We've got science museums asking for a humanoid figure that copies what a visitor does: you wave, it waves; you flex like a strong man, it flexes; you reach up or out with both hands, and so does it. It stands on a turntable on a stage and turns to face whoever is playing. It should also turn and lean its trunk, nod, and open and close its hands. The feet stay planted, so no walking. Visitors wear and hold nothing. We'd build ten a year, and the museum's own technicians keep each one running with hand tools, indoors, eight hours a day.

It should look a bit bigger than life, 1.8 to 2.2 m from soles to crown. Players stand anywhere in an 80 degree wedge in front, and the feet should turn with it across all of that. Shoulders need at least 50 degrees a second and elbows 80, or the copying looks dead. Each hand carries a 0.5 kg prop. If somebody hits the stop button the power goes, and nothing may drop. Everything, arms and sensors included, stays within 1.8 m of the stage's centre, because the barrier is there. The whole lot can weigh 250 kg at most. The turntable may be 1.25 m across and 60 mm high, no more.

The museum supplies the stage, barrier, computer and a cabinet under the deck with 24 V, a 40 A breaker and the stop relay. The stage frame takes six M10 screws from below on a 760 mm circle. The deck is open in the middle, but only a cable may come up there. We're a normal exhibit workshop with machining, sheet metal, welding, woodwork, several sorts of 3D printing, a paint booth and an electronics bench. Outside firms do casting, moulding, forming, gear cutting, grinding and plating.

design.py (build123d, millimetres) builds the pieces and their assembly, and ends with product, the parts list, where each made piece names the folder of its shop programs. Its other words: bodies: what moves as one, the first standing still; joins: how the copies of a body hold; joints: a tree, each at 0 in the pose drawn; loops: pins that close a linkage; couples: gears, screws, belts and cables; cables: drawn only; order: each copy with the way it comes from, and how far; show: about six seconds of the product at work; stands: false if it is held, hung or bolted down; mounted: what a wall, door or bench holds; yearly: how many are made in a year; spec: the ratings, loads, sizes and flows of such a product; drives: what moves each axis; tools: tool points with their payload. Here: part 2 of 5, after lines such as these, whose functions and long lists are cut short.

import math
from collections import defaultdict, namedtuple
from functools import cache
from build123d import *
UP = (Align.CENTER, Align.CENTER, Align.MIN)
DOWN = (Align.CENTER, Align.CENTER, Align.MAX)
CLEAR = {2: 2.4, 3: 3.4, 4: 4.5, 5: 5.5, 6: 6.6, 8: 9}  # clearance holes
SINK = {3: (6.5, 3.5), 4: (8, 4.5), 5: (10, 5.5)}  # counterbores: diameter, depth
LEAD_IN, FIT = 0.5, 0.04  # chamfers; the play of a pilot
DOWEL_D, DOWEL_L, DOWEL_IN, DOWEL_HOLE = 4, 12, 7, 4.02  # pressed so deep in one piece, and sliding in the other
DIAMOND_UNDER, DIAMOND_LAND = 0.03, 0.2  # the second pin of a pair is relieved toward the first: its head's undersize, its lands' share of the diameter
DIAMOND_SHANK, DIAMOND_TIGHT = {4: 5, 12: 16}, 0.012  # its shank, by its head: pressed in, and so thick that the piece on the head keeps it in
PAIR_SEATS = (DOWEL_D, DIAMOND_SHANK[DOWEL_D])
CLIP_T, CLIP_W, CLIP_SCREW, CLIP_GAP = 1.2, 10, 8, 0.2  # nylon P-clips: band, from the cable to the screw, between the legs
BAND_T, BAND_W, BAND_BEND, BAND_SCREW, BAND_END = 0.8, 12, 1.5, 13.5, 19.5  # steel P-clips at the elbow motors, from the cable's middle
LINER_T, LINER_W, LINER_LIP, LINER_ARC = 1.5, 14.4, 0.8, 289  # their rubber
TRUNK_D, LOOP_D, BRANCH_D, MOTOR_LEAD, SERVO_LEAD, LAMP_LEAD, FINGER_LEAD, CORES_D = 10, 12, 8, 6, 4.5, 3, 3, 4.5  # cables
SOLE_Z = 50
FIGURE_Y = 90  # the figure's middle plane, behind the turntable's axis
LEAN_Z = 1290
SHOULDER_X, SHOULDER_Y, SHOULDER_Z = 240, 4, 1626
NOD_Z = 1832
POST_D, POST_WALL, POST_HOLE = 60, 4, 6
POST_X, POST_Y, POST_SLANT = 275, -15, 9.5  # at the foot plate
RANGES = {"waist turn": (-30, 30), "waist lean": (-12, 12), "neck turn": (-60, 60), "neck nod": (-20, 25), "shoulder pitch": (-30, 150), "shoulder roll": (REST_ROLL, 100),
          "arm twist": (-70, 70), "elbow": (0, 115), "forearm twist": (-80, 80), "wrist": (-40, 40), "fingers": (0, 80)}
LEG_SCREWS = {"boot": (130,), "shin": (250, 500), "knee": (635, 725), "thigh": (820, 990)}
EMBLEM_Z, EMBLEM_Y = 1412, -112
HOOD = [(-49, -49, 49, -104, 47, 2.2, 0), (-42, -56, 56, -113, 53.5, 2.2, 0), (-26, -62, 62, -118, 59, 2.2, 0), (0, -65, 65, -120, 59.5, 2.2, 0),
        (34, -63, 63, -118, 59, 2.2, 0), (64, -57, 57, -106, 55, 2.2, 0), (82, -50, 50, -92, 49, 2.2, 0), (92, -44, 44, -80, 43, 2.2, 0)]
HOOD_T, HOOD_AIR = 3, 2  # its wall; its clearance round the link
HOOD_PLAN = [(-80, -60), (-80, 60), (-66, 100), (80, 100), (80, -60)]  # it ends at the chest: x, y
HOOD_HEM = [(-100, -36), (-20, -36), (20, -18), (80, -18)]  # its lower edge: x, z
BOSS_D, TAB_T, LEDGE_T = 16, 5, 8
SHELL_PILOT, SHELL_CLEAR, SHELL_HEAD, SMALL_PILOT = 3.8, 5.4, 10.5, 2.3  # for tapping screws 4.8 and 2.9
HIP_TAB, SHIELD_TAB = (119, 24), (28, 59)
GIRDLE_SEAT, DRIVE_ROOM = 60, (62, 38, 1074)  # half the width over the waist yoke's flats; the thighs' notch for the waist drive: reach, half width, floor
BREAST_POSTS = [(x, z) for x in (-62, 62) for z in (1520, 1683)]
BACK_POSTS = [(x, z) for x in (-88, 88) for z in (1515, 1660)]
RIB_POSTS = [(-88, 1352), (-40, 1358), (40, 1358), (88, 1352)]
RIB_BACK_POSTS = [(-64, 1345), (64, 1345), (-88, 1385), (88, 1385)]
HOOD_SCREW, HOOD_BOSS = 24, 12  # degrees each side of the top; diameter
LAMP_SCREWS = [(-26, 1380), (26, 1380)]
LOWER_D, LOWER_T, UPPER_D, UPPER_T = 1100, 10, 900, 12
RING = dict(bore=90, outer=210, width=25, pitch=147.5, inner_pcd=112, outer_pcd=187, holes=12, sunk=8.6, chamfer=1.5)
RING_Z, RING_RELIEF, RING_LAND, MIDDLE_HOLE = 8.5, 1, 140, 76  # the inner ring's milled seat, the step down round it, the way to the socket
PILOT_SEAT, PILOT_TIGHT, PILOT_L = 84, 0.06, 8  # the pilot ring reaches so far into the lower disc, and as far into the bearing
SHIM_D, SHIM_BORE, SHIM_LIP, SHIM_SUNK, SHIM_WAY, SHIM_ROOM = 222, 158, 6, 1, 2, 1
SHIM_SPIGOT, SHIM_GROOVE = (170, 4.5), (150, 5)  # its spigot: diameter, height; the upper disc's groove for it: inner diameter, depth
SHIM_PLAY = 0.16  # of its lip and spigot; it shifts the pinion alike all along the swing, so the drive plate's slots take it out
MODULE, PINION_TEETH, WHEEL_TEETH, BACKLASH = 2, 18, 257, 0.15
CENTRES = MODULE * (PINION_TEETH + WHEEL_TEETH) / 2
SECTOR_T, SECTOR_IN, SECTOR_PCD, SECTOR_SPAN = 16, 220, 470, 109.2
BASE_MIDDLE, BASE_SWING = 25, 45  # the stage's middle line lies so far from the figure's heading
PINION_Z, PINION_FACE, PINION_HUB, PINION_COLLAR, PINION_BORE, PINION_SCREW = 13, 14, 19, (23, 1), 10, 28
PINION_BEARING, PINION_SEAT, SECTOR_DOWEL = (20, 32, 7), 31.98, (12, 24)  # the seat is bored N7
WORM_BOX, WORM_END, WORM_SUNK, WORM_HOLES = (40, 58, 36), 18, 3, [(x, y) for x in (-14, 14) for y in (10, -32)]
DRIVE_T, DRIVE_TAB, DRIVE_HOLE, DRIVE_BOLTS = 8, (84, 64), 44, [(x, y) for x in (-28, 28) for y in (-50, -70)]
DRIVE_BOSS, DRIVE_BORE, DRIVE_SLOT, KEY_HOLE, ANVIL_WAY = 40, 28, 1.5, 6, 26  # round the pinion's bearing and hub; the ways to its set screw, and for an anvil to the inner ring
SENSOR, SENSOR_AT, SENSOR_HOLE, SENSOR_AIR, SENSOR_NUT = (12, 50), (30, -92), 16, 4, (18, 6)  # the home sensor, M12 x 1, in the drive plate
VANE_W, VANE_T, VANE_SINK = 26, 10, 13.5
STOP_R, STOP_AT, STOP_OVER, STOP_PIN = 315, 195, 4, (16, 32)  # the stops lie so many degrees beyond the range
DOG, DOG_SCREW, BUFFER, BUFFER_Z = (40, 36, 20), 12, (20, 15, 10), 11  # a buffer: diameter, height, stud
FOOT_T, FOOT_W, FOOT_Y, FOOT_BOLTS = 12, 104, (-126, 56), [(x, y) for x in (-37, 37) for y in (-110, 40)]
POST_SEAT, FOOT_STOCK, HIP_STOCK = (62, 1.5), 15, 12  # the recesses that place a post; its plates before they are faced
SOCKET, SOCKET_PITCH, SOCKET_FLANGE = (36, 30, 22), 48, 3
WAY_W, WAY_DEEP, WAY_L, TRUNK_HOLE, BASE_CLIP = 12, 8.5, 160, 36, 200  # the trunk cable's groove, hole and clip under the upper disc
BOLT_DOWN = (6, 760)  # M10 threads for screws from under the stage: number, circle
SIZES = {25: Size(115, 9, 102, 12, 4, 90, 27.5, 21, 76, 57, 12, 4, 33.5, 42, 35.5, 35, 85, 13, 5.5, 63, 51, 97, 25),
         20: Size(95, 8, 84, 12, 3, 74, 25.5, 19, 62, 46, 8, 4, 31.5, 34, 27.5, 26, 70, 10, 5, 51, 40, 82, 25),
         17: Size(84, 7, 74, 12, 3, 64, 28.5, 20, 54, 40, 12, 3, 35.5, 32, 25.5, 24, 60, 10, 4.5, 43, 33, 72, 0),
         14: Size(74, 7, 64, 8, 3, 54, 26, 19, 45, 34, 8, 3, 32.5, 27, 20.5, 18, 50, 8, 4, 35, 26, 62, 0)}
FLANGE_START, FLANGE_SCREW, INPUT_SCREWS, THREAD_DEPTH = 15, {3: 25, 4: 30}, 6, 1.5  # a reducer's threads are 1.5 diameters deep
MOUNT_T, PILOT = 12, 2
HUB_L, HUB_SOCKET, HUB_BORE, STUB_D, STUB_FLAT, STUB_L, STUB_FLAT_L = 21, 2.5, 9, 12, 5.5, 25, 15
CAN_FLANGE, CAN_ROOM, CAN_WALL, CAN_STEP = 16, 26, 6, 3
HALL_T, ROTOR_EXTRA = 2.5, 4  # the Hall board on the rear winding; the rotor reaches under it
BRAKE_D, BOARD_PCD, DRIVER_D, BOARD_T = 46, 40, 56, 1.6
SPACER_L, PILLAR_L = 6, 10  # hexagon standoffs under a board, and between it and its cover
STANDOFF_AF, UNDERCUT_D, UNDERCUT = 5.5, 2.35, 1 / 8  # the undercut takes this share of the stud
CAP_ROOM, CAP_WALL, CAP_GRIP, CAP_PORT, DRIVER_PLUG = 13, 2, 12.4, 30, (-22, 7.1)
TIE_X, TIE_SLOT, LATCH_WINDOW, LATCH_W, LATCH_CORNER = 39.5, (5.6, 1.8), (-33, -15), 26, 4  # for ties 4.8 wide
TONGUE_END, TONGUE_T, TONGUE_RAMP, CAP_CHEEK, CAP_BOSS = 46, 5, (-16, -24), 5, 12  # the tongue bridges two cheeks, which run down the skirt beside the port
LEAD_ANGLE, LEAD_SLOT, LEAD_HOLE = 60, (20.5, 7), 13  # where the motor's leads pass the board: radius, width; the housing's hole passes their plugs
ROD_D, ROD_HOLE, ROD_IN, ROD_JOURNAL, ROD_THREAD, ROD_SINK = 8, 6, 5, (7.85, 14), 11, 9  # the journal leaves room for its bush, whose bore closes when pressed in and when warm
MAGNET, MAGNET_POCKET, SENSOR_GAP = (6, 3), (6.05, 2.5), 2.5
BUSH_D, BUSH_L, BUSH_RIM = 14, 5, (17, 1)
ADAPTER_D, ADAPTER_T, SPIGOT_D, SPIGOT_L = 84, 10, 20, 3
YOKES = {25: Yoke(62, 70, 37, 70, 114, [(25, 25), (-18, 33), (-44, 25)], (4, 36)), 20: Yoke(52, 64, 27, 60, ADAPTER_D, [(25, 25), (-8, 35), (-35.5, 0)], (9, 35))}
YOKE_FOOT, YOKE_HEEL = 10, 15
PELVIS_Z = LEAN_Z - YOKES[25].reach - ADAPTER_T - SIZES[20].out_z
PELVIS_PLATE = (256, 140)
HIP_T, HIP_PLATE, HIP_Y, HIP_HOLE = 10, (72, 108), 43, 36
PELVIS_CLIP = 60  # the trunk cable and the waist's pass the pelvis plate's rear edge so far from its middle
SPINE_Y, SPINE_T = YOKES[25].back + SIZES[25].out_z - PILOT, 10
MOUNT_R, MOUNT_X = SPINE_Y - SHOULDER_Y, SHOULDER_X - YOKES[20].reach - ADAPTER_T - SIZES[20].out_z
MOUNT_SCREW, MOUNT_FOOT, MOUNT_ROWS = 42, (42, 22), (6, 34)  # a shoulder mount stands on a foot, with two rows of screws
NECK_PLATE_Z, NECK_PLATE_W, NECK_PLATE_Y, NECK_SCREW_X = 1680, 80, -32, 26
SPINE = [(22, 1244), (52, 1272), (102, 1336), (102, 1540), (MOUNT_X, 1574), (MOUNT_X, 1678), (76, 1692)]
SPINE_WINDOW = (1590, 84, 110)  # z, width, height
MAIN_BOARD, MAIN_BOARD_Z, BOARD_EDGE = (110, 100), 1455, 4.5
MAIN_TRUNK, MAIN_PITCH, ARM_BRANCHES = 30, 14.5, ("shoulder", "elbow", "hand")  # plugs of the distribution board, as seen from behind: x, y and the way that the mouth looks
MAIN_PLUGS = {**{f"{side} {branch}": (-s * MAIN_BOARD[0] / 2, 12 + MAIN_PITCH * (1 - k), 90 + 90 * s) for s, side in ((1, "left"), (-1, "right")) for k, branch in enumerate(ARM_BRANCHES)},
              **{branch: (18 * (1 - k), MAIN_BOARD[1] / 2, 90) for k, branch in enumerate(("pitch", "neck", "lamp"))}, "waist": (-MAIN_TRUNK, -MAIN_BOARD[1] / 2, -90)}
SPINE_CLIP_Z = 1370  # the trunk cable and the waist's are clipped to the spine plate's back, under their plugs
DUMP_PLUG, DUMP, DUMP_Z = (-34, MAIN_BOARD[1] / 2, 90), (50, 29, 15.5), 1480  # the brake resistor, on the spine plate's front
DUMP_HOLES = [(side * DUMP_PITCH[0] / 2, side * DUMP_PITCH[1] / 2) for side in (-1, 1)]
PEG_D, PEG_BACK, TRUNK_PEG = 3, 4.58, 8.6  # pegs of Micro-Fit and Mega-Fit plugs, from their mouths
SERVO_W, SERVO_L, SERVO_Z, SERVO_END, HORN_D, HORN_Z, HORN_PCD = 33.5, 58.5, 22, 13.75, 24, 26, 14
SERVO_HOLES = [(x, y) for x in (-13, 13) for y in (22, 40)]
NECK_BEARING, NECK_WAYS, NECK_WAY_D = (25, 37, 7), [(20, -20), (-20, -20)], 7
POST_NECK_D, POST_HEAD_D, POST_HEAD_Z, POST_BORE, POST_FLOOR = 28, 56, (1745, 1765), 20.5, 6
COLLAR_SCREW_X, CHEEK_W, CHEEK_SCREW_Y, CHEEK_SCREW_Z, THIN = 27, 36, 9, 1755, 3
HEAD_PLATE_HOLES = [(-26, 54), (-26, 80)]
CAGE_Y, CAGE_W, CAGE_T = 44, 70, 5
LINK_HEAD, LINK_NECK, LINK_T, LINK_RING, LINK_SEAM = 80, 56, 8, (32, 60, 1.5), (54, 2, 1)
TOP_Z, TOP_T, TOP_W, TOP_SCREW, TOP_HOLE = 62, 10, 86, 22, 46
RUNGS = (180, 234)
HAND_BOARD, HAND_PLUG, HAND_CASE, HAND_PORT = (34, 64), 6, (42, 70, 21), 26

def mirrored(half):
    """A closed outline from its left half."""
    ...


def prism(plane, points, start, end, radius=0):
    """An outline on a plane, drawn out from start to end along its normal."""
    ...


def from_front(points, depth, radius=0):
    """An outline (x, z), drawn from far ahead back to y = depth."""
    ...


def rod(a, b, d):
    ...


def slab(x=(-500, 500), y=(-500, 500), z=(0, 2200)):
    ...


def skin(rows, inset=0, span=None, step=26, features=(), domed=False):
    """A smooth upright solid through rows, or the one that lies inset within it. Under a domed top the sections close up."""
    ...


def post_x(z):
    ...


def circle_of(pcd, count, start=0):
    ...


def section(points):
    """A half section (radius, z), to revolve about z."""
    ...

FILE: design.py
def tapped(at, way, d, depth):
    """A blind tapped hole, with the drill's room and point under the thread."""
    pitch = {3: 0.5, 4: 0.7, 5: 0.8, 6: 1}[d]
    r, deep = (d - pitch) / 2, depth + 2 * pitch
    with BuildPart() as hole:
        revolve(section([(0, 0), (d / 2, 0), (d / 2, depth), (r, depth), (r, deep), (0, deep + 0.6 * r)]), Axis.Z)
    return Plane(at, z_dir=way).location * hole.part


def dowel_hole(at, way, d=DOWEL_D):
    """A blind reamed hole, with room and the drill's point under the dowel."""
    r, deep = d / 2, DOWEL_IN + 2
    with BuildPart() as hole:
        revolve(section([(0, 0), (r, 0), (r, deep), (0, deep + 0.6 * r)]), Axis.Z)
    return Plane(at, z_dir=way).location * hole.part


def polar(radius, angle):
    return circle_of(2 * radius, 1, angle)[0]


def through(d, spots, top=100, bottom=-100):
    """Holes along z, as tools to subtract."""
    return [rod((x, y, bottom), (x, y, top), d) for x, y in spots]


def sunk(size, spots, top):
    """Counterbored clearance holes, heads up."""
    d, depth = SINK[size]
    return [a + b for a, b in zip(through(CLEAR[size], spots), [rod((x, y, top - depth), (x, y, top + 9), d) for x, y in spots])]


def seat_bore(d, top, depth, way=-1):
    """A bore with a lead-in, entered at z = top."""
    r = d / 2
    with BuildPart() as bore:
        revolve(section([(0, top), (r + LEAD_IN, top), (r, top + way * LEAD_IN), (r, top + way * depth), (0, top + way * depth)]), Axis.Z)
    return bore.part


def output_spots(size):
    s = SIZES[size]
    return circle_of(s.out_pcd, s.out_n, 180 / s.out_n)


def flange_spots(size, turn=0):
    s = SIZES[size]
    return circle_of(s.pcd, s.flange_n, FLANGE_START + turn)


def input_spots(size):
    return circle_of(SIZES[size].in_pcd, INPUT_SCREWS)


def output_cuts(size, top=None):
    """What every piece on a reducer's output has: pilot and screw holes. z = 0 is the output's face; heads are sunk below top."""
    m = SIZES[size].out_m
    holes = sunk(m, output_spots(size), top) if top else through(CLEAR[m], output_spots(size))
    return [seat_bore(SIZES[size].out_d + FIT, -PILOT, PILOT, 1), *holes]


def rod_seat(top):
    """The reamed hole for an encoder rod's spigot, countersunk at z = top for its screw."""
    r, cone = ROD_HOLE / 2, ROD_SINK / 2
    with BuildPart() as seat:
        revolve(section([(0, 0), (r, 0), (r, top + r - cone), (cone, top), (0, top)]), Axis.Z)
    return seat.part


def mount_cuts(size, turn=0):
    """What every mount has: the reducer's bore and screw holes. z = 0 is its seat."""
    s = SIZES[size]
    return [seat_bore(s.body + FIT, 0, MOUNT_T), *through(CLEAR[s.flange_m], flange_spots(size, turn))]


# Turntable and legs


def tooth_gaps(teeth, gaps):
    """The gaps of an involute wheel, at the angles given."""
    pitch, press = MODULE * teeth / 2, math.radians(20)
    base, root, tip = pitch * math.cos(press), pitch - 1.25 * MODULE, pitch + MODULE + 0.6
    involute = lambda r: math.tan(math.acos(min(base / r, 1))) - math.acos(min(base / r, 1))
    half = lambda r: (math.pi * MODULE / 2 + BACKLASH) / (2 * pitch) - involute(pitch) + involute(r)
    start = max(base, root + 0.6)
    flank = [(r * math.cos(half(r)), r * math.sin(half(r))) for r in (start + (tip - start) * k / 4 for k in range(5))]
    foot = (root, flank[0][1] - 0.3)
    with BuildSketch() as gap:
        with BuildLine():
            for side in (1, -1):
                Spline(*[(x, side * y) for x, y in flank])
            Polyline(flank[0], foot, (foot[0], -foot[1]), (flank[0][0], -flank[0][1]))
            Line(flank[-1], (flank[-1][0], -flank[-1][1]))
        make_face()
    tool = Solid.extrude(gap.sketch.face(), (0, 0, 40))
    return [Pos(0, 0, -1) * Rot(0, 0, a) * tool for a in gaps]


SECTOR_BOLTS = [(SECTOR_PCD / 2 * math.cos(a), SECTOR_PCD / 2 * math.sin(a)) for a in (math.radians(k * SECTOR_SPAN / 3.5) for k in (-1.5, -0.5, 0.5, 1.5))]
SECTOR_AT = round(BASE_MIDDLE * WHEEL_TEETH / 360) * 360 / WHEEL_TEETH
SECTOR_DOWELS = [polar(SECTOR_PCD / 2, side * SECTOR_SPAN / 3.5) for side in (-1, 1)]
RING_HOLES = {ring: circle_of(RING[ring + "_pcd"], RING["holes"], 180 / RING["holes"]) for ring in ("inner", "outer")}
FOOT_HOLES = [(side * POST_X + x, FIGURE_Y + y) for side in (1, -1) for x, y in FOOT_BOLTS]
SOCKET_HOLES = [(0, side * SOCKET_PITCH / 2) for side in (-1, 1)]
SHIM_T = SOLE_Z - UPPER_T + SHIM_SUNK - RING_Z - RING["width"]
BEARING_Z = PINION_Z + PINION_FACE + PINION_COLLAR[1]
SENSOR_SPOT = (CENTRES + SENSOR_AT[0], SENSOR_AT[1])
# The vane lies under the sensor from the middle of the range to the far stop, so the sensor tells which way the vane's edge is.
VANE_R, VANE_FROM, VANE_SPAN = round(math.hypot(*SENSOR_SPOT)), BASE_MIDDLE + math.degrees(math.atan2(*SENSOR_SPOT[::-1])), BASE_SWING + 2 * STOP_OVER
VANE_HOLES = [polar(VANE_R, VANE_FROM + VANE_SPAN * k / 6) for k in (1, 5)]
DOG_HOLES = [polar(STOP_R + side * DOG_SCREW, STOP_AT) for side in (-1, 1)]
STOP_ARC = math.degrees(math.asin((DOG[1] / 2 + BUFFER[1] + STOP_PIN[0] / 2) / STOP_R))  # from the dog's middle to a pin that its buffer meets
STOP_PINS = [polar(STOP_R, STOP_AT + BASE_MIDDLE + side * (BASE_SWING + STOP_OVER + STOP_ARC)) for side in (-1, 1)]
HIP_Z = PELVIS_Z - MOUNT_T - HIP_T
HIP_X = round(post_x(HIP_Z))


def make_lower_disc():
    """The slewing ring's seat and the pilot ring's bore are milled. The stage is open under the middle, so the socket and the inner ring's screws are reached from the cabinet."""
    wide, floor = RING["outer"] / 2 + 3, RING_Z - RING_RELIEF
    with BuildPart() as disc:
        Cylinder(LOWER_D / 2, LOWER_T, align=UP)
        chamfer(disc.edges().sort_by(Axis.Z)[-1], LEAD_IN)
        revolve(section([(0, LOWER_T), (0, RING_Z), (RING_LAND / 2, RING_Z), (RING_LAND / 2, floor), (wide, floor), (wide, LOWER_T)]), Axis.Z, mode=Mode.SUBTRACT)
        add(seat_bore(PILOT_SEAT, RING_Z, RING_Z), mode=Mode.SUBTRACT)
        with Locations(Plane.XY.reverse()):
            with Locations(*RING_HOLES["inner"]):
                CounterSinkHole(CLEAR[8] / 2, 9, counter_sink_angle=90)
        add(through(10, circle_of(*BOLT_DOWN[::-1])) + through(6, VANE_HOLES) + through(STOP_PIN[0], STOP_PINS), mode=Mode.SUBTRACT)
        add([Rot(0, 0, SECTOR_AT) * hole for hole in through(8, SECTOR_BOLTS) + through(SECTOR_DOWEL[0], SECTOR_DOWELS[:1]) + through(DIAMOND_SHANK[SECTOR_DOWEL[0]], SECTOR_DOWELS[1:])], mode=Mode.SUBTRACT)
    return disc.part


def pilot_profile():
    """From each end to the shoulder."""
    r, seat = (RING["bore"] - FIT / 2) / 2, (PILOT_SEAT + PILOT_TIGHT) / 2
    return [(r - LEAD_IN, PILOT_L), (r, PILOT_L - LEAD_IN), (r, 0)], [(seat - LEAD_IN, -PILOT_L), (seat, LEAD_IN - PILOT_L), (seat, 0)]


def make_pilot_ring():
    """Pressed into the lower disc down to its shoulder, z = 0; it centres the slewing bearing's inner ring."""
    upper, lower = pilot_profile()
    with BuildPart() as ring:
        revolve(section([*upper, *lower[::-1], (MIDDLE_HOLE / 2, -PILOT_L), (MIDDLE_HOLE / 2, PILOT_L)]), Axis.Z)
    return ring.part


def cable_way(floor):
    """The trunk cable's groove, from the middle toward the right boot, as a tool to subtract."""
    with BuildPart() as way:
        with BuildSketch(Plane.XY.offset(floor)):
            with Locations((-WAY_L / 2, 0)):
                SlotCenterToCenter(WAY_L, WAY_W)
        extrude(amount=WAY_W)
    return way.part


def make_upper_disc():
    with BuildPart() as disc:
        Cylinder(UPPER_D / 2, UPPER_T, align=UP)
        chamfer(disc.edges().filter_by(GeomType.CIRCLE), LEAD_IN)
        add(seat_bore(SHIM_SPIGOT[0] + SHIM_PLAY, SHIM_SUNK, SHIM_GROOVE[1], 1) - through(SHIM_GROOVE[0], [(0, 0)]), mode=Mode.SUBTRACT)
        add([seat_bore(SHIM_D + SHIM_ROOM, 0, SHIM_SUNK, 1), cable_way(WAY_DEEP - WAY_W), Pos(-POST_X, 0) * seat_bore(TRUNK_HOLE, 0, UPPER_T, 1)], mode=Mode.SUBTRACT)
        add(through(8, RING_HOLES["outer"]), mode=Mode.SUBTRACT)
        add(through(8, FOOT_HOLES) + through(CLEAR[8], DOG_HOLES), mode=Mode.SUBTRACT)
        add(through(DRIVE_HOLE, [(CENTRES, 0)]) + through(SENSOR_HOLE, [SENSOR_SPOT]) + through(6, [(CENTRES + x, y) for x, y in DRIVE_BOLTS]), mode=Mode.SUBTRACT)
        add([tapped(at, (0, 0, 1), 4, 6.5) for at in [*[(x, y, SHIM_SUNK) for x, y in SOCKET_HOLES], (-BASE_CLIP, -TRUNK_D / 2 - CLIP_SCREW, 0)]], mode=Mode.SUBTRACT)
    return disc.part


def shim_profile():
    r, seat, spigot, top = SHIM_D / 2, (RING["outer"] + SHIM_PLAY) / 2, SHIM_SPIGOT[0] / 2, SHIM_T + SHIM_SPIGOT[1]
    outside = [(spigot - LEAD_IN, top), (spigot, top - LEAD_IN), (spigot, SHIM_T), (r - LEAD_IN, SHIM_T), (r, SHIM_T - LEAD_IN), (r, -SHIM_LIP)]
    return outside, [(seat + LEAD_IN, -SHIM_LIP), (seat, LEAD_IN - SHIM_LIP), (seat, 0), (SHIM_BORE / 2, 0), (SHIM_BORE / 2, top)]


def make_shim():
    """The turned seat of the slewing bearing's outer ring, which lies on z = 0; its spigot centres it in the upper disc's groove."""
    outside, inside = shim_profile()
    with BuildPart() as shim:
        revolve(section(outside + inside), Axis.Z)
        add([*through(CLEAR[8], RING_HOLES["outer"]), cable_way(SHIM_WAY)], mode=Mode.SUBTRACT)
    return shim.part


def make_slewing_ring(inner):
    with BuildPart() as ring:
        Cylinder((RING["pitch"] - 1 if inner else RING["outer"]) / 2, RING["width"], align=UP)
        Hole((RING["bore"] if inner else RING["pitch"] - 0.4) / 2)
        chamfer(ring.edges().filter_by(GeomType.CIRCLE).group_by(SortBy.RADIUS)[0 if inner else -1], RING["chamfer"])
        with Locations(Plane.XY.reverse()):
            with Locations(*RING_HOLES["inner" if inner else "outer"]):
                Hole(4) if inner else CounterBoreHole(4.5, 7, RING["sunk"])
    return ring.part


def sector_blank():
    reach, half = MODULE * (WHEEL_TEETH / 2 + 1), math.radians(SECTOR_SPAN / 2)
    with BuildSketch() as blank:
        Circle(reach)
        Circle(SECTOR_IN, mode=Mode.SUBTRACT)
        Polygon((0, 0), *[(3 * reach * math.cos(half), side * 3 * reach * math.sin(half)) for side in (-1, 1)], align=None, mode=Mode.INTERSECT)
    return blank.sketch


def make_sector():
    count = int(SECTOR_SPAN / 2 * WHEEL_TEETH / 360) + 1
    with BuildPart() as sector:
        extrude(sector_blank(), SECTOR_T)
        add(through(CLEAR[8], SECTOR_BOLTS) + through(SECTOR_DOWEL[0] + FIT / 2, SECTOR_DOWELS), mode=Mode.SUBTRACT)
        add(tooth_gaps(WHEEL_TEETH, [(k + 0.5) * 360 / WHEEL_TEETH for k in range(-count, count)]), mode=Mode.SUBTRACT)
    return sector.part


def hub_of_pinion():
    r, (collar, thick), top = PINION_BEARING[0] / 2, PINION_COLLAR, PINION_FACE + PINION_HUB
    return [(r - LEAD_IN, top), (r, top - LEAD_IN), (r, PINION_FACE + thick), (collar / 2, PINION_FACE + thick), (collar / 2, PINION_FACE)]


def make_pinion():
    """Its hub runs in a ball bearing just over the teeth, so the motor's shaft carries torque alone."""
    with BuildPart() as pinion:
        Cylinder(MODULE * (PINION_TEETH / 2 + 1), PINION_FACE, align=UP)
        add(tooth_gaps(PINION_TEETH, [(k + 0.5) * 360 / PINION_TEETH for k in range(PINION_TEETH)]), mode=Mode.SUBTRACT)
        revolve(section([*hub_of_pinion(), (0, PINION_FACE), (0, PINION_FACE + PINION_HUB)]), Axis.Z)
        Hole(PINION_BORE / 2 + 0.01)
        add(rod((0, 0, PINION_SCREW), (20, 0, PINION_SCREW), 5), mode=Mode.SUBTRACT)
    return pinion.part


def make_drive_plate():
    """Carries the base motor, the pinion's bearing and the home sensor, which lift out together; the slots set the teeth's play."""
    low, tab, key = BEARING_Z - SOLE_Z, WORM_END - WORM_BOX[1], PINION_Z + PINION_SCREW - SOLE_Z
    with BuildPart() as plate:
        with BuildSketch() as outline:
            Polygon(*mirrored([(DRIVE_TAB[0] / 2, tab - DRIVE_TAB[1]), (DRIVE_TAB[0] / 2, tab), (DRIVE_BOSS / 2 + 0.5, tab), (DRIVE_BOSS / 2 + 0.5, DRIVE_BOSS / 2 + 0.5)]), align=None)
            fillet([v for v in outline.vertices() if abs(v.X) > DRIVE_BOSS or v.Y > 0], 4)
            fillet([v for v in outline.vertices() if abs(v.X) < DRIVE_BOSS / 2 + 1 and v.Y < 0], 3.5)
            with Locations(*DRIVE_BOLTS):
                SlotCenterToCenter(DRIVE_SLOT, CLEAR[6], mode=Mode.SUBTRACT)
        extrude(amount=DRIVE_T)
        Cylinder(DRIVE_BOSS / 2, -low, align=DOWN)
        add([seat_bore(PINION_SEAT, low, PINION_BEARING[2], 1), rod((0, 0, low), (0, 0, 0), DRIVE_BORE)], mode=Mode.SUBTRACT)
        add(through(ANVIL_WAY, [(0, 0)]) + through(SENSOR[0], [SENSOR_AT]), mode=Mode.SUBTRACT)
        add([tapped((x, y, DRIVE_T), (0, 0, -1), 4, 8.5) if y > 0 else through(4, [(x, y)])[0] for x, y in WORM_HOLES], mode=Mode.SUBTRACT)
        add(rod((0, 0, key), (*polar(DRIVE_BOSS, 180 / PINION_TEETH), key), KEY_HOLE), mode=Mode.SUBTRACT)
    return plate.part


def make_base_motor():
    with BuildPart() as motor:
        with Locations((0, WORM_END - WORM_BOX[1] / 2, 0)):
            Box(*WORM_BOX, align=UP)
        fillet(motor.edges().filter_by(Axis.Z), 4)
        add(rod((0, -40, 19), (0, -112, 19), 36))
        add([rod((0, 0, 0), (0, 0, 20), PINION_BORE + 0.4), *through(CLEAR[4], WORM_HOLES)], mode=Mode.SUBTRACT)
        add([rod((x, y, WORM_BOX[2] - WORM_SUNK), (x, y, 50), SINK[4][0]) for x, y in WORM_HOLES], mode=Mode.SUBTRACT)
    return motor.part


def make_base_motor_shaft():
    with BuildPart() as shaft:
        add(rod((0, 0, PINION_Z + 1 - SOLE_Z - DRIVE_T), (0, 0, 19.8), PINION_BORE))
        add(slab((PINION_BORE / 2 - 1, 9), z=(-50, -10)), mode=Mode.SUBTRACT)
    return shaft.part


def make_home_sensor():
    with BuildPart() as sensor:
        Cylinder(SENSOR[0] / 2, SENSOR[1], align=UP)
        chamfer(sensor.edges().filter_by(GeomType.CIRCLE), 0.6)
    return sensor.part


def make_thin_nut(d, flats, thick):
    with BuildPart() as nut:
        with BuildSketch():
            RegularPolygon(flats / 2, 6, major_radius=False, rotation=30)
        extrude(amount=thick)
        Hole(d / 2)
    return nut.part


def make_home_vane():
    with BuildPart() as vane:
        with BuildSketch() as outline:
            Circle(VANE_R + VANE_W / 2)
            Circle(VANE_R - VANE_W / 2, mode=Mode.SUBTRACT)
            Polygon((0, 0), polar(2 * VANE_R, VANE_FROM), polar(2 * VANE_R, VANE_FROM + VANE_SPAN), align=None, mode=Mode.INTERSECT)
            fillet(outline.vertices(), 2)
        extrude(amount=VANE_T)
        with Locations(*[(x, y, VANE_T) for x, y in VANE_HOLES]):
            CounterSinkHole(CLEAR[6] / 2, VANE_SINK / 2, counter_sink_angle=90)
    return vane.part


def make_stop_dog():
    """Hangs under the right boot, with a buffer on each side; x points away from the turntable's axis."""
    with BuildPart() as dog:
        Box(*DOG, align=DOWN)
        add(through(8, [(-DOG_SCREW, 0), (DOG_SCREW, 0)]), mode=Mode.SUBTRACT)
        add([tapped((0, side * DOG[1] / 2, -BUFFER_Z), (0, -side, 0), 6, BUFFER[2] + 2) for side in (1, -1)], mode=Mode.SUBTRACT)
    return dog.part


def make_buffer():
    with BuildPart() as buffer:
        Cylinder(BUFFER[0] / 2, BUFFER[1], align=UP)
        fillet(buffer.edges().sort_by(Axis.Z)[-1], 2)
        Cylinder(3, BUFFER[2], align=DOWN)
    return buffer.part


def make_dowel(d, length):
    with BuildPart() as dowel:
        Cylinder(d / 2, length, align=UP)
        chamfer(dowel.edges().filter_by(GeomType.CIRCLE), 0.08 * d)
    return dowel.part


def make_diamond_pin(d, length, shank):
    """Its head bears on two lands across y, so it clocks a piece and leaves the pitch along x free."""
    r, land, seat = (d - DIAMOND_UNDER) / 2, DIAMOND_LAND * d / 2, (DIAMOND_SHANK[d] + DIAMOND_TIGHT) / 2
    edge = math.sqrt(r**2 - land**2)
    with BuildPart() as pin:
        revolve(section([(0, 0), (seat - 0.08 * d, 0), (seat, 0.08 * d), (seat, shank), (r, shank), (r, length - 0.08 * d), (r - 0.08 * d, length), (0, length)]), Axis.Z)
        for side in (1, -1):
            relief = [(land, -d), (land, -edge), (land + edge * math.tan(math.radians(30)), 0), (land, edge), (land, d), (d, d), (d, -d)]
            add(prism(Plane.XY, [(side * x, y) for x, y in relief], shank, length), mode=Mode.SUBTRACT)
    return pin.part


def make_clip(d):
    """A P-clip, closed; its cable runs along y, and its screw lies at +x."""
    r, end, middle = d / 2, d / 2 + CLIP_SCREW + CLIP_W / 2, d / 2 + CLIP_T
    with BuildPart() as clip:
        with BuildSketch(Plane.XZ):
            with Locations((0, middle)):
                Circle(r + CLIP_T)
            Rectangle(end, 2 * CLIP_T + CLIP_GAP, align=Align.MIN)
            with Locations((0, middle)):
                Circle(r, mode=Mode.SUBTRACT)
            with Locations((0, CLIP_T)):
                Rectangle(end, CLIP_GAP, align=Align.MIN, mode=Mode.SUBTRACT)
        extrude(amount=CLIP_W / 2, both=True)
        add(through(4.4, [(r + CLIP_SCREW, 0)]), mode=Mode.SUBTRACT)
    return clip.part


BAND_AXIS, BAND_LEGS = BAND_T + LINER_T + LOOP_D / 2, 2 * BAND_T + CLIP_GAP


def make_loop_clip():
    """The steel band of a rubber-lined P-clip, closed; its cable runs along y, and its screw lies at +x."""
    r, bend, upper = BAND_AXIS - BAND_T / 2, BAND_BEND + BAND_T / 2, BAND_LEGS - BAND_T / 2
    fall = math.degrees(math.asin((BAND_AXIS - upper - bend) / (r + bend)))
    knee = polar(r + bend, fall)[0]
    with BuildPart() as band:
        with BuildLine(Plane.XZ) as path:
            Line((BAND_END, BAND_T / 2), (0, BAND_T / 2))
            CenterArc((0, BAND_AXIS), r, -90, -270 - fall)
            CenterArc((knee, upper + bend), bend, 180 - fall, 90 + fall)
            Line((knee, upper), (BAND_END, upper))
        with BuildSketch(Plane((BAND_END, 0, BAND_T / 2), x_dir=(0, 1, 0), z_dir=(-1, 0, 0))):
            Rectangle(BAND_W, BAND_T)
        sweep(path=path.line)
        add(through(5.3, [(BAND_SCREW, 0)]), mode=Mode.SUBTRACT)
        fillet(band.edges().filter_by(Axis.Z).group_by(Axis.X)[-1], 0.4 * BAND_W)
    return band.part


def make_loop_clip_liner():
    """A rubber channel that grips the band's edges; the screw presses its lips flat on the plate."""
    with BuildPart() as liner:
        with BuildSketch(Plane.YZ) as channel:
            with Locations((0, (BAND_T + LINER_T - LINER_LIP) / 2)):
                Rectangle(LINER_W, BAND_T + LINER_T + LINER_LIP)
            with Locations((0, BAND_T / 2)):
                Rectangle(BAND_W + 0.1, BAND_T + 0.1, mode=Mode.SUBTRACT)
            Rectangle(BAND_W - 4, 2 * LINER_LIP, align=(Align.CENTER, Align.MAX), mode=Mode.SUBTRACT)
        revolve(channel.sketch, Axis((0, 0, BAND_AXIS), (0, 1, 0)), LINER_ARC)
        split(bisect_by=Plane.XY)
    return liner.part


def make_base_socket():
    with BuildPart() as socket:
        Box(*SOCKET, align=UP)
        Box(SOCKET_PITCH + 12, SOCKET[1], SOCKET_FLANGE, align=UP)
        with Locations((0, 0, SOCKET[2])):
            Box(SOCKET[0] - 8, SOCKET[1] - 8, 10, align=DOWN, mode=Mode.SUBTRACT)
        with GridLocations(SOCKET_PITCH, 1, 2, 1):
            Hole(CLEAR[4] / 2)
    return socket.part


def make_foot_plate():
    with BuildPart() as plate:
        with BuildSketch() as outline:
            with Locations((0, sum(FOOT_Y) / 2)):
                RectangleRounded(FOOT_W, FOOT_Y[1] - FOOT_Y[0], 14)
            with Locations((0, FOOT_Y[0])):
                RectangleRounded(46, 116, 3, mode=Mode.SUBTRACT)  # room for the base motor, or for the trunk cable
        extrude(amount=FOOT_T)
        add(through(CLEAR[8], FOOT_BOLTS) + through(HIP_HOLE, [(0, POST_Y)]), mode=Mode.SUBTRACT)
        with Locations((0, POST_Y, FOOT_T)):
            Hole(POST_SEAT[0] / 2, POST_SEAT[1])
    return plate.part


POST_Z0 = SOLE_Z + FOOT_T - POST_SEAT[1]
POST_L = (HIP_Z + POST_SEAT[1] - POST_Z0) / math.cos(math.radians(POST_SLANT))
POST_HOLES = [(z - POST_Z0) / math.cos(math.radians(POST_SLANT)) for heights in LEG_SCREWS.values() for z in heights]


def make_leg_post():
    level = Vector(0, 0, 1).rotate(Axis.Y, POST_SLANT)
    with BuildPart() as post:
        with Locations((0, 0, -20)):
            Cylinder(POST_D / 2, POST_L + 40, align=UP)
            Hole(POST_D / 2 - POST_WALL)
        split(bisect_by=Plane((0, 0, 0), z_dir=level), keep=Keep.TOP)
        split(bisect_by=Plane((0, 0, POST_L), z_dir=level), keep=Keep.BOTTOM)
        add([rod((0, -40, z), (0, 40, z), POST_HOLE) for z in POST_HOLES], mode=Mode.SUBTRACT)
    return post.part


def make_hip_plate():
    with BuildPart() as plate:
        with BuildSketch():
            RectangleRounded(*HIP_PLATE, 8)
        extrude(amount=HIP_T)
        add(through(8, [(0, -HIP_Y), (0, HIP_Y)]) + through(HIP_HOLE, [(0, 0)]), mode=Mode.SUBTRACT)
        Cylinder(POST_SEAT[0] / 2, POST_SEAT[1], align=UP, mode=Mode.SUBTRACT)
    return plate.part


PELVIS_BOLTS = [(side * HIP_X, POST_Y + y) for side in (1, -1) for y in (-HIP_Y, HIP_Y)]
PELVIS_TABS = [(i * x, j * y) for x, y in (HIP_TAB, SHIELD_TAB) for i in (1, -1) for j in (1, -1)]
PELVIS_CABLES = {-1: TRUNK_D, 1: BRANCH_D}

def make_pelvis_plate():
    with BuildPart() as plate:
        with BuildSketch():
            RectangleRounded(*PELVIS_PLATE, 20)
        extrude(amount=-MOUNT_T)
        add(mount_cuts(20), mode=Mode.SUBTRACT)
        add(through(CLEAR[8], PELVIS_BOLTS) + through(5, PELVIS_TABS), mode=Mode.SUBTRACT)
        add([tapped((side * (PELVIS_CLIP + d / 2 + CLIP_SCREW), PELVIS_PLATE[1] / 2, -MOUNT_T / 2), (0, -1, 0), 4, 9) for side, d in PELVIS_CABLES.items()], mode=Mode.SUBTRACT)
    return plate.part


# Joint modules


def can_end(size):
    """z of the motor housing's back."""
    return -(SIZES[size].in_z + CAN_ROOM + CAN_WALL)


def stack_z(size):
    """z of the stator stack's rear face."""
    return -(SIZES[size].in_z + HUB_L - ROTOR_EXTRA)


def board_z(size):
    return can_end(size) - SIZES[size].brake - SPACER_L


def make_reducer_housing(size):
    s = SIZES[size]
    r, top = s.body / 2, s.out_z - 3
    with BuildPart() as housing:
        revolve(section([(s.shaft / 2 + 0.4, -s.depth), (r - 0.8, -s.depth), (r, 0.8 - s.depth), (r, 0), (s.flange / 2, 0), (s.flange / 2, s.flange_t), (r, s.flange_t),
                         (r, top - 0.8), (r - 0.8, top), (s.out_d / 2 + 0.4, top), (s.out_d / 2 + 0.4, 2), (s.shaft / 2 + 0.4, 2)]), Axis.Z)
        add(through(s.flange_m + 0.5, flange_spots(size)), mode=Mode.SUBTRACT)
    return housing.part


def make_reducer_output(size):
    s = SIZES[size]
    r = s.out_d / 2
    with BuildPart() as output:
        revolve(section([(s.shaft / 2 + 0.4, 2.3), (r, 2.3), (r, s.out_z - 0.5), (r - 0.5, s.out_z), (s.shaft / 2 + 0.4, s.out_z)]), Axis.Z)
        with Locations(*[(x, y, s.out_z) for x, y in output_spots(size)]):
            Hole(s.out_m / 2, THREAD_DEPTH * s.out_m)
    return output.part


def make_reducer_input(size):
    s = SIZES[size]
    bore = s.shaft / 2 - 2.5
    with BuildPart() as shaft:
        revolve(section([(bore, -s.in_z), (s.in_d / 2, -s.in_z), (s.in_d / 2, -s.depth - 0.4), (s.shaft / 2, -s.depth - 0.4), (s.shaft / 2, s.out_z - 1), (bore, s.out_z - 1)]), Axis.Z)
        add([rod((x, y, -s.in_z), (x, y, THREAD_DEPTH * 3 - s.in_z), 3) for x, y in input_spots(size)], mode=Mode.SUBTRACT)
    return shaft.part


def can_profile(size):
    s, end = SIZES[size], can_end(size)
    bore, seat, wide, hole = s.body / 2 + 0.02, s.motor / 2 + 0.03, s.can / 2, BUSH_D / 2
    outside = [(s.flange / 2, -MOUNT_T), (s.flange / 2, -MOUNT_T - CAN_FLANGE), (wide, -MOUNT_T - CAN_FLANGE), (wide, end + CAN_STEP), (wide - CAP_WALL - 0.2, end + CAN_STEP), (wide - CAP_WALL - 0.2, end)]
    inside = [(bore + LEAD_IN, -MOUNT_T), (bore, -MOUNT_T - LEAD_IN), (bore, -s.depth - 1), (seat, -s.depth - 3), (seat, stack_z(size)), (seat - 1.5, stack_z(size)), (seat - 1.5, end + CAN_WALL), (hole, end + CAN_WALL), (hole, end)]
    return outside, inside


def lead_hole(size):
    """Where the stator's leads pass the housing's back, with their plugs on."""
    return polar(SIZES[size].motor / 2 - 2 - LEAD_HOLE / 2, -LEAD_ANGLE)


BOARD_HOLES, BRAKE_HOLES = circle_of(BOARD_PCD, 3), circle_of(BOARD_PCD, 3, 90)


def make_motor_housing(size):
    s, (outside, inside) = SIZES[size], can_profile(size)
    with BuildPart() as housing:
        revolve(section(outside + inside[::-1]), Axis.Z)
        add([tapped((x, y, -MOUNT_T), (0, 0, -1), s.flange_m, FLANGE_SCREW[s.flange_m] - s.flange_t - MOUNT_T + 1.2) for x, y in flange_spots(size)], mode=Mode.SUBTRACT)
        add(through(3, BRAKE_HOLES if s.brake else BOARD_HOLES) + through(LEAD_HOLE, [lead_hole(size)], can_end(size) + CAN_WALL), mode=Mode.SUBTRACT)
    return housing.part


def make_stator(size):
    s = SIZES[size]
    r, bore, rear, front = s.motor / 2, s.gap / 2, -s.winding - HALL_T, s.stack + s.winding
    with BuildPart() as stator:
        revolve(section([(bore, 0), (bore + 1.3, 0), (bore + 1.3, rear), (r - 2, rear), (r - 2, 0), (r, 0), (r, s.stack), (r - 2, s.stack), (r - 2, front - 1),
                         (r - 3, front), (bore + 2.3, front), (bore + 1.3, front - 1), (bore + 1.3, s.stack), (bore, s.stack)]), Axis.Z)
    return stator.part


def make_rotor(size):
    s = SIZES[size]
    with BuildPart() as rotor:
        Cylinder(s.gap / 2 - 0.6, s.stack + ROTOR_EXTRA, align=UP)
        Hole(s.rotor / 2)
    return rotor.part


def hub_profile(size):
    """z = 0 lies on the reducer's input end."""
    s = SIZES[size]
    r, end = s.rotor / 2 - 0.02, -HUB_L - STUB_L * bool(s.brake)
    outside = [(r + 2, HUB_SOCKET), (r + 2, s.stack + ROTOR_EXTRA - HUB_L), (r, s.stack + ROTOR_EXTRA - HUB_L), (r, LEAD_IN - HUB_L), (r - LEAD_IN, -HUB_L)]
    if s.brake:
        outside += [(STUB_D / 2 - 0.01, -HUB_L), (STUB_D / 2 - 0.01, end + LEAD_IN), (STUB_D / 2 - LEAD_IN, end)]
    socket = s.in_d / 2 + 0.02
    return outside, [(socket + 0.3, HUB_SOCKET), (socket, HUB_SOCKET - 0.3), (socket, 0), (HUB_BORE / 2, 0), (HUB_BORE / 2, end)]


def make_rotor_hub(size):
    s, (outside, inside) = SIZES[size], hub_profile(size)
    with BuildPart() as hub:
        revolve(section(outside + inside[::-1]), Axis.Z)
        add(through(CLEAR[3], input_spots(size), 0), mode=Mode.SUBTRACT)
        if s.brake:
            add(slab((STUB_FLAT, 9), (-9, 9), (-60, STUB_FLAT_L - HUB_L - STUB_L)), mode=Mode.SUBTRACT)  # drives the brake's disc
    return hub.part


def make_brake_body():
    with BuildPart() as brake:
        revolve(section([(7, 0), (BRAKE_D / 2, 0), (BRAKE_D / 2, -25), (7, -25), (7, -14.3), (9.3, -14.3), (9.3, -7.3), (16.3, -7.3), (16.3, -2.7), (7, -2.7)]), Axis.Z)
        add(through(3.2, BRAKE_HOLES) + through(3, BOARD_HOLES, -17), mode=Mode.SUBTRACT)
    return brake.part


def make_brake_disc():
    with BuildPart() as disc:
        revolve(section([(0, -3), (16, -3), (16, -7), (9, -7), (9, -14), (0, -14)]), Axis.Z)
        with BuildSketch():
            Circle(STUB_D / 2 + 0.02)
            with Locations((STUB_FLAT + 0.03 + 5, 0)):
                Rectangle(10, 20, mode=Mode.SUBTRACT)
        extrude(amount=-20, mode=Mode.SUBTRACT)
    return disc.part


def rod_length(size):
    """From its shoulder to its tail."""
    return SIZES[size].out_z - board_z(size) - SENSOR_GAP - MAGNET[1] + MAGNET_POCKET[1]


def rod_profile(size):
    r, spigot, journal, tail = ROD_D / 2, (ROD_HOLE - FIT / 2) / 2, ROD_JOURNAL[0] / 2, -rod_length(size)
    return [(spigot - LEAD_IN, ROD_IN), (spigot, ROD_IN - LEAD_IN), (spigot, 0), (r, 0)], [(journal - 0.3, tail), (journal, tail + 0.3), (journal, tail + ROD_JOURNAL[1]), (r, tail + ROD_JOURNAL[1])]


def make_encoder_rod(size):
    """Carries the output's angle through the hollow shaft to the board. A screw draws its shoulder, z = 0, to the link; its tail runs in a bush and holds the magnet."""
    head, tail = rod_profile(size)
    with BuildPart() as bar:
        revolve(section([(0, ROD_IN), *head, *tail[::-1], (0, -rod_length(size))]), Axis.Z)
        add([tapped((0, 0, ROD_IN), (0, 0, -1), 4, ROD_THREAD), *through(MAGNET_POCKET[0], [(0, 0)], MAGNET_POCKET[1] - rod_length(size), -200)], mode=Mode.SUBTRACT)
    return bar.part


def bush_profile():
    r, (rim, thick) = (BUSH_D + FIT) / 2, BUSH_RIM
    return [(r - LEAD_IN, -BUSH_L), (r, LEAD_IN - BUSH_L), (r, 0), (rim / 2, 0), (rim / 2, thick)]


def make_rod_bush():
    with BuildPart() as bush:
        revolve(section([*bush_profile(), (ROD_D / 2, BUSH_RIM[1]), (ROD_D / 2, -BUSH_L)]), Axis.Z)
    return bush.part


def make_standoff(length, stud, depth):
    undercut = stud * UNDERCUT
    with BuildPart() as standoff:
        Cylinder(0.59 * STANDOFF_AF, length, align=UP)
        chamfer(standoff.edges().filter_by(GeomType.CIRCLE), 0.08 * STANDOFF_AF)
        with BuildSketch():
            RegularPolygon(STANDOFF_AF / 2, 6, major_radius=False, rotation=30)
        extrude(amount=length, mode=Mode.INTERSECT)
        with Locations((0, 0, length)):
            Hole(1.5, depth)
        Cylinder(UNDERCUT_D / 2, undercut, align=DOWN)
        with Locations((0, 0, -undercut)):
            Cylinder(1.5, stud - undercut, align=DOWN)
        chamfer(standoff.edges().group_by(Axis.Z)[0], 0.3)
    return standoff.part


def pegs(plugs):
    """Holes for the pegs of plugs, each given by its mouth and the way that it looks."""
    return through(PEG_D, [(x - PEG_BACK * math.cos(math.radians(a)), y - PEG_BACK * math.sin(math.radians(a))) for x, y, a in plugs])


def make_driver_board():
    with BuildPart() as board:
        Cylinder(DRIVER_D / 2, BOARD_T, align=UP)
        add(through(3.2, BOARD_HOLES) + pegs([(DRIVER_PLUG[0], side * DRIVER_PLUG[1], 180) for side in (1, -1)]), mode=Mode.SUBTRACT)
        with BuildSketch():
            SlotCenterPoint(polar(DRIVER_D / 2, LEAD_ANGLE), polar(LEAD_SLOT[0], LEAD_ANGLE), LEAD_SLOT[1])
        extrude(amount=BOARD_T, mode=Mode.SUBTRACT)
    return board.part


def make_motor_cap(size):
    """z = 0 is the board's top; the skirt runs down over the housing. The cables are tied under a tongue, which two deep cheeks join to skirt and bosses."""
    s = SIZES[size]
    r, top, skirt = s.can / 2, CAP_ROOM + CAP_WALL, BOARD_T + SPACER_L + s.brake + CAN_STEP - 0.4
    half, high, low = CAP_PORT / 2 + CAP_CHEEK, CAP_ROOM + TONGUE_T, -BOARD_T - SPACER_L
    root = math.sqrt(r**2 - half**2)
    with BuildPart() as cap:
        revolve(section([(0, top), (r - 2.5, top), (r, top - 2.5), (r, -skirt), (0, -skirt)]), Axis.Z)
        add(prism(Plane.XZ, [(0, low), (0, top), (TONGUE_RAMP[0], top), (TONGUE_RAMP[1], high), (-TONGUE_END, high), (-TONGUE_END, CAP_ROOM / 2), (-root, low)], -half, half))
        revolve(section([(0, -skirt), (r - CAP_WALL, -skirt), (r - CAP_WALL, CAP_ROOM - 1.5), (r - CAP_WALL - 1.5, CAP_ROOM), (0, CAP_ROOM)]), Axis.Z, mode=Mode.SUBTRACT)
        add([slab((-root, BOARD_HOLES[1][0]), sorted((side * CAP_PORT / 2, side * half)), (PILLAR_L, CAP_ROOM)) for side in (1, -1)])
        add(through(CAP_BOSS, BOARD_HOLES, CAP_ROOM, PILLAR_L))
        add(through(CLEAR[3], BOARD_HOLES) + through(6.2, BOARD_HOLES, top, CAP_GRIP), mode=Mode.SUBTRACT)
        add(slab((-r - TONGUE_END, DRIVER_PLUG[0]), (-CAP_PORT / 2, CAP_PORT / 2), (-skirt, CAP_ROOM)), mode=Mode.SUBTRACT)  # the cap lifts off over its cables
        with BuildSketch(Plane.XY.offset(CAP_ROOM)):  # a vent, through which a finger presses the plugs' latches
            with Locations((sum(LATCH_WINDOW) / 2, 0)):
                RectangleRounded(LATCH_WINDOW[1] - LATCH_WINDOW[0], LATCH_W, LATCH_CORNER)
        extrude(amount=TONGUE_T, mode=Mode.SUBTRACT)
        with BuildSketch(Plane.XY.offset(CAP_ROOM)):
            with Locations((-TIE_X, 0)):
                with GridLocations(1, DRIVER_PLUG[1] + LOOP_D / 2, 1, 3):
                    SlotOverall(*TIE_SLOT)
        extrude(amount=TONGUE_T, mode=Mode.SUBTRACT)
    return cap.part


def yoke_holes(size):
    return sorted({(u, side * v) for u, v in YOKES[size].screws for side in (1, -1)})


def make_output_flange(size):
    """Lies on a size 20 reducer, and carries the yoke of the size given."""
    r = YOKES[size].flange / 2
    with BuildPart() as flange:
        revolve(section([(0, -PILOT), (r, -PILOT), (r, ADAPTER_T), (SPIGOT_D / 2 - 0.02, ADAPTER_T), (SPIGOT_D / 2 - 0.02, ADAPTER_T + SPIGOT_L - LEAD_IN),
                         (SPIGOT_D / 2 - LEAD_IN, ADAPTER_T + SPIGOT_L), (0, ADAPTER_T + SPIGOT_L)]), Axis.Z)
        add([*output_cuts(20, ADAPTER_T), rod_seat(ADAPTER_T + SPIGOT_L)], mode=Mode.SUBTRACT)
        add(through(5, yoke_holes(size)) + through(DIAMOND_SHANK[DOWEL_D], [YOKES[size].pin]), mode=Mode.SUBTRACT)
    return flange.part


def yoke_outline(size):
    r, reach = YOKES[size][:2]
    with BuildSketch() as outline:
        Circle(r)
        with Locations((-reach / 2, 0)):
            Rectangle(reach, ADAPTER_D)
        fillet([v for v in outline.vertices() if v.X > 1 - reach and abs(v.Y) > 1], 12)
        Rectangle(3 * reach, 2 * GIRDLE_SEAT, mode=Mode.INTERSECT)
    return outline.sketch


def hood_seats(side=1):
    """Where a shoulder hood's screws enter the yoke's rim, z outward. The left shoulder uses one side of the yoke, and the right one the other."""
    return [Plane((*polar(YOKES[20].r, angle), -MOUNT_T / 2), x_dir=(0, 0, 1), z_dir=(*polar(1, angle), 0)) for angle in (90 * side - HOOD_SCREW, 90 * side + HOOD_SCREW)]


def make_yoke(size):
    """Sets a module square to the output flange of the one before. Size 25 is the waist's, and carries its cover; size 20 carries a shoulder's hood."""
    _, reach, back, height, *_, pin = YOKES[size]
    with BuildPart() as yoke:
        extrude(yoke_outline(size), -MOUNT_T)
        add(slab((-reach, YOKE_FOOT - reach), (-ADAPTER_D / 2, ADAPTER_D / 2), (-height, YOKE_HEEL)))
        add(mount_cuts(size), mode=Mode.SUBTRACT)
        holes = [(SPIGOT_D, 0, 0), (DOWEL_HOLE, *pin), *[(CLEAR[5], u, v) for u, v in yoke_holes(size)]]
        add([rod((-reach, v, -back - u), (YOKE_FOOT - reach, v, -back - u), d) for d, u, v in holes], mode=Mode.SUBTRACT)
        if size == 25:
            add([tapped((0, side * GIRDLE_SEAT, -MOUNT_T / 2), (0, -side, 0), 4, 8.5) for side in (1, -1)], mode=Mode.SUBTRACT)
        else:
            add([tapped(seat.origin, -seat.z_dir, 4, 8.5) for side in (1, -1) for seat in hood_seats(side)], mode=Mode.SUBTRACT)
    return yoke.part


def link_sweep():
    """The room that the shoulder link takes as it rolls and as the hood goes on, as a tool to subtract."""
    with BuildPart() as room:
        with BuildSketch(Plane.XZ.offset(CAGE_Y - HOOD_AIR)):
            Circle(LINK_HEAD / 2 + HOOD_AIR)
            Rectangle(LINK_HEAD + 2 * HOOD_AIR, TOP_Z, align=(Align.CENTER, Align.MAX))
            for angle in (*RANGES["shoulder roll"], sum(RANGES["shoulder roll"]) / 2):
                Rectangle(LINK_NECK + 3 * HOOD_AIR, 2 * TOP_Z, rotation=angle, align=(Align.CENTER, Align.MAX))
        extrude(amount=2 * LINK_T)
    return room.part


def make_shoulder_hood(side):
    """A domed cover from the chest out over the roll drive, about the shoulder's middle. It goes on from above, and two bosses stand on the yoke's rim."""
    along, yoke = Plane.ZX.location, Plane.XZ.offset(YOKES[20].back).location
    seats = [yoke * seat.location for seat in hood_seats()]
    bosses = [seat * Solid.make_cylinder(HOOD_BOSS / 2, 40, Plane.XY.offset(-1)) - yoke * through(2 * YOKES[20].r, [(0, 0)])[0] for seat in seats]
    room = along * skin(HOOD, HOOD_T, (HOOD[0][0] + HOOD_T, HOOD[-1][0] - HOOD_T), 5)
    with BuildPart() as hood:
        add(along * skin(HOOD, step=9))
        add(prism(Plane.XY, HOOD_PLAN, -100, 100), mode=Mode.INTERSECT)
        add(room.cut(*bosses), mode=Mode.SUBTRACT)
        add(from_front([*HOOD_HEM, (HOOD_HEM[-1][0], -100), (HOOD_HEM[0][0], -100)], 200), mode=Mode.SUBTRACT)
        add(link_sweep(), mode=Mode.SUBTRACT)
        with Locations(*seats):
            Cylinder(CLEAR[4] / 2, 4 * TAB_T, mode=Mode.SUBTRACT)
            with Locations((0, 0, TAB_T)):
                Cylinder(SINK[4][0] / 2, 40, align=UP, mode=Mode.SUBTRACT)
        if side < 0:
            mirror(about=Plane.YZ, mode=Mode.REPLACE)
    return hood.part


# Chest and neck

MOUNT_HOLES, MOUNT_DOWELS = ([(side * (MOUNT_X - row), SHOULDER_Z + z) for side in (1, -1) for row in rows for z in (-MOUNT_SCREW, MOUNT_SCREW)] for rows in (MOUNT_ROWS, [sum(MOUNT_ROWS) / 2]))
NECK_HOLES = [(x, NECK_PLATE_Z + MOUNT_T / 2) for x in (-NECK_SCREW_X, NECK_SCREW_X)]
MAIN_HOLES = [(i * (MAIN_BOARD[0] / 2 - BOARD_EDGE), j * (MAIN_BOARD[1] / 2 - BOARD_EDGE)) for i in (1, -1) for j in (1, -1)]


def make_spine_plate():
    """Its y is the figure's height."""
    with BuildPart() as plate:
        with BuildSketch() as outline:
            Polygon(*mirrored(SPINE), align=None)
            fillet(outline.vertices(), 5)
            with Locations((0, SPINE_WINDOW[0])):
                RectangleRounded(*SPINE_WINDOW[1:], 15, mode=Mode.SUBTRACT)
        extrude(amount=SPINE_T)
        add([Pos(0, LEAN_Z, PILOT) * tool for tool in [*output_cuts(25), rod_seat(SPINE_T - PILOT)]], mode=Mode.SUBTRACT)
        add(through(CLEAR[5], NECK_HOLES + BREAST_POSTS + RIB_POSTS) + through(CLEAR[6], MOUNT_HOLES) + through(DOWEL_HOLE, MOUNT_DOWELS), mode=Mode.SUBTRACT)
        add(through(5, BACK_POSTS + RIB_BACK_POSTS) + through(3, [(x, MAIN_BOARD_Z + z) for x, z in MAIN_HOLES] + [(-x, DUMP_Z + z) for x, z in DUMP_HOLES]), mode=Mode.SUBTRACT)
        add(through(4, [(side * (d / 2 + CLIP_SCREW - MAIN_TRUNK), SPINE_CLIP_Z) for side, d in PELVIS_CABLES.items()]), mode=Mode.SUBTRACT)
    return plate.part


def make_shoulder_mount():
    """An angle: its foot reaches along the spine plate on both sides of the motor."""
    deep, high = MOUNT_FOOT
    with BuildPart() as mount:
        with BuildSketch():
            Circle(MOUNT_R)
            with Locations((0, -MOUNT_R / 2)):
                Rectangle(2 * MOUNT_R, MOUNT_R)
        extrude(amount=-MOUNT_T)
        with BuildSketch():
            with Locations((0, high / 2 - MOUNT_R)):
                Rectangle(2 * MOUNT_R, high)
            Circle(SIZES[20].flange / 2 + 1, mode=Mode.SUBTRACT)
        extrude(amount=-deep)
        add(mount_cuts(20), mode=Mode.SUBTRACT)
        for x, seat in zip((-MOUNT_SCREW, MOUNT_SCREW), PAIR_SEATS):
            add([*[tapped((x, -MOUNT_R, -row), (0, 1, 0), 6, 12) for row in MOUNT_ROWS], dowel_hole((x, -MOUNT_R, -sum(MOUNT_ROWS) / 2), (0, 1, 0), seat)], mode=Mode.SUBTRACT)
    return mount.part


def make_brake_resistor():
    """In a ribbed aluminium case, with a lug on each end."""
    length, width, height = DUMP
    with BuildPart() as resistor:
        Box(length, height, height, align=UP)
        fillet(resistor.edges().filter_by(Axis.X).group_by(Axis.Z)[-1], 4)
        Box(length, width, 2, align=UP)
        add(rod((-length / 2 - 10, 0, height / 2), (length / 2 + 10, 0, height / 2), 3))
        add(through(3.2, DUMP_HOLES), mode=Mode.SUBTRACT)
    return resistor.part


def make_neck_plate():
    with BuildPart() as plate:
        with BuildSketch() as outline:
            with Locations((0, (NECK_PLATE_Y + SPINE_Y) / 2)):
                Rectangle(NECK_PLATE_W, SPINE_Y - NECK_PLATE_Y)
            fillet(outline.vertices().group_by(Axis.Y)[0], 24)
        extrude(amount=MOUNT_T)
        add([seat_bore(NECK_BEARING[1], MOUNT_T, NECK_BEARING[2]), *through(NECK_BEARING[1] - 3, [(0, 0)])], mode=Mode.SUBTRACT)
        add(sunk(3, SERVO_HOLES, MOUNT_T) + through(3, [(-COLLAR_SCREW_X, 0), (COLLAR_SCREW_X, 0)]) + through(NECK_WAY_D, NECK_WAYS), mode=Mode.SUBTRACT)
        add([tapped((x, SPINE_Y, MOUNT_T / 2), (0, -1, 0), 5, 12) for x, _ in NECK_HOLES], mode=Mode.SUBTRACT)
    return plate.part


def make_servo_case():
    with BuildPart() as case:
        with Locations((0, SERVO_L / 2 - SERVO_END, 0)):
            Box(SERVO_W, SERVO_L, 2 * SERVO_Z)
        fillet(case.edges().filter_by(Axis.Z), 3)
        add(through(HORN_D + 0.6, [(0, 0)]) + through(3, SERVO_HOLES), mode=Mode.SUBTRACT)
    return case.part


def make_servo_output():
    """Horn and idler, which turn as one."""
    with BuildPart() as output:
        Cylinder(HORN_D / 2, 2 * HORN_Z)
        add(through(3, circle_of(HORN_PCD, 4, 45)), mode=Mode.SUBTRACT)
    return output.part


POST_Z = NECK_PLATE_Z + HORN_Z - SERVO_Z


def neck_post_profile():
    seat, low, high = NECK_PLATE_Z + MOUNT_T - POST_Z, POST_HEAD_Z[0] - POST_Z, POST_HEAD_Z[1] - POST_Z
    r = NECK_BEARING[0] / 2
    return [(POST_HEAD_D / 2, high), (POST_HEAD_D / 2, low), (POST_NECK_D / 2, low), (POST_NECK_D / 2, seat), (r, seat), (r, LEAD_IN), (r - LEAD_IN, 0)]


def make_neck_post():
    outside = neck_post_profile()
    top, z = outside[0][1], CHEEK_SCREW_Z - POST_Z
    with BuildPart() as post:
        revolve(section([*outside, (0, 0), (0, POST_FLOOR), (POST_BORE / 2, POST_FLOOR), (POST_BORE / 2, top)]), Axis.Z)
        add([slab((SERVO_Z, 40), z=(20, top)), slab((-40, -SERVO_Z), z=(20, top))], mode=Mode.SUBTRACT)
        add(through(CLEAR[3], circle_of(HORN_PCD, 4, 45), POST_FLOOR), mode=Mode.SUBTRACT)
        add([tapped((side * SERVO_Z, y, z), (-side, 0, 0), 4, 8.5) for side in (1, -1) for y in (-CHEEK_SCREW_Y, CHEEK_SCREW_Y)], mode=Mode.SUBTRACT)
        add(tapped((0, POST_HEAD_D / 2, z), (0, -1, 0), 4, 8), mode=Mode.SUBTRACT)
    return post.part


def make_neck_cheek():
    """y runs down from the nod's axis."""
    low, high = SERVO_HOLES[0][1] - 5, NOD_Z - POST_HEAD_Z[0] - 2
    with BuildPart() as cheek:
        with BuildSketch():
            with Locations((0, (low + high) / 2)):
                RectangleRounded(CHEEK_W, high - low, 3)
        extrude(amount=THIN)
        add(through(CLEAR[3], SERVO_HOLES) + through(CLEAR[4], [(x, NOD_Z - CHEEK_SCREW_Z) for x in (-CHEEK_SCREW_Y, CHEEK_SCREW_Y)]), mode=Mode.SUBTRACT)
    return cheek.part


def make_head_plate():
    (y, low), (_, high) = HEAD_PLATE_HOLES
    with BuildPart() as plate:
        with BuildSketch() as outline:
            Polygon((14, -14), (14, 16), (y + 9, low + 4), (y + 9, high + 9), (y - 9, high + 9), (y - 9, low - 8), (-14, 10), (-14, -14), align=None)
            fillet(outline.vertices(), 8)
        extrude(amount=THIN)
        add(through(CLEAR[3], circle_of(HORN_PCD, 4, 45)) + through(SHELL_CLEAR, HEAD_PLATE_HOLES), mode=Mode.SUBTRACT)
    return plate.part


def make_flat_board(size, holes, more=()):
    with BuildPart() as board:
        with BuildSketch():
            RectangleRounded(*size, 3)
        extrude(amount=BOARD_T)
        add([*through(3.2, holes), *more], mode=Mode.SUBTRACT)
    return board.part


LAMP_BOARD, LAMP_HOLES = (62, 76), [(x, z - EMBLEM_Z) for x, z in LAMP_SCREWS]
HAND_HOLES = [(0, side * (RUNGS[1] - RUNGS[0]) / 2) for side in (1, -1)]


def make_main_board():
    return make_flat_board(MAIN_BOARD, MAIN_HOLES, pegs([*MAIN_PLUGS.values(), DUMP_PLUG]) + through(PEG_D, [(MAIN_TRUNK, TRUNK_PEG - MAIN_BOARD[1] / 2)]))


def make_lamp_board():
    return make_flat_board(LAMP_BOARD, LAMP_HOLES)


def make_hand_board():
    return make_flat_board(HAND_BOARD, HAND_HOLES, pegs([(side * HAND_BOARD[0] / 2, HAND_PLUG, 90 - 90 * side) for side in (1, -1)]))


def make_sleeve(outer, bore, length):
    """Spacers, bearing rings and lamp rings."""
    with BuildPart() as sleeve:
        Cylinder(outer / 2, length, align=UP)
        if bore:
            Hole(bore / 2)
    return sleeve.part
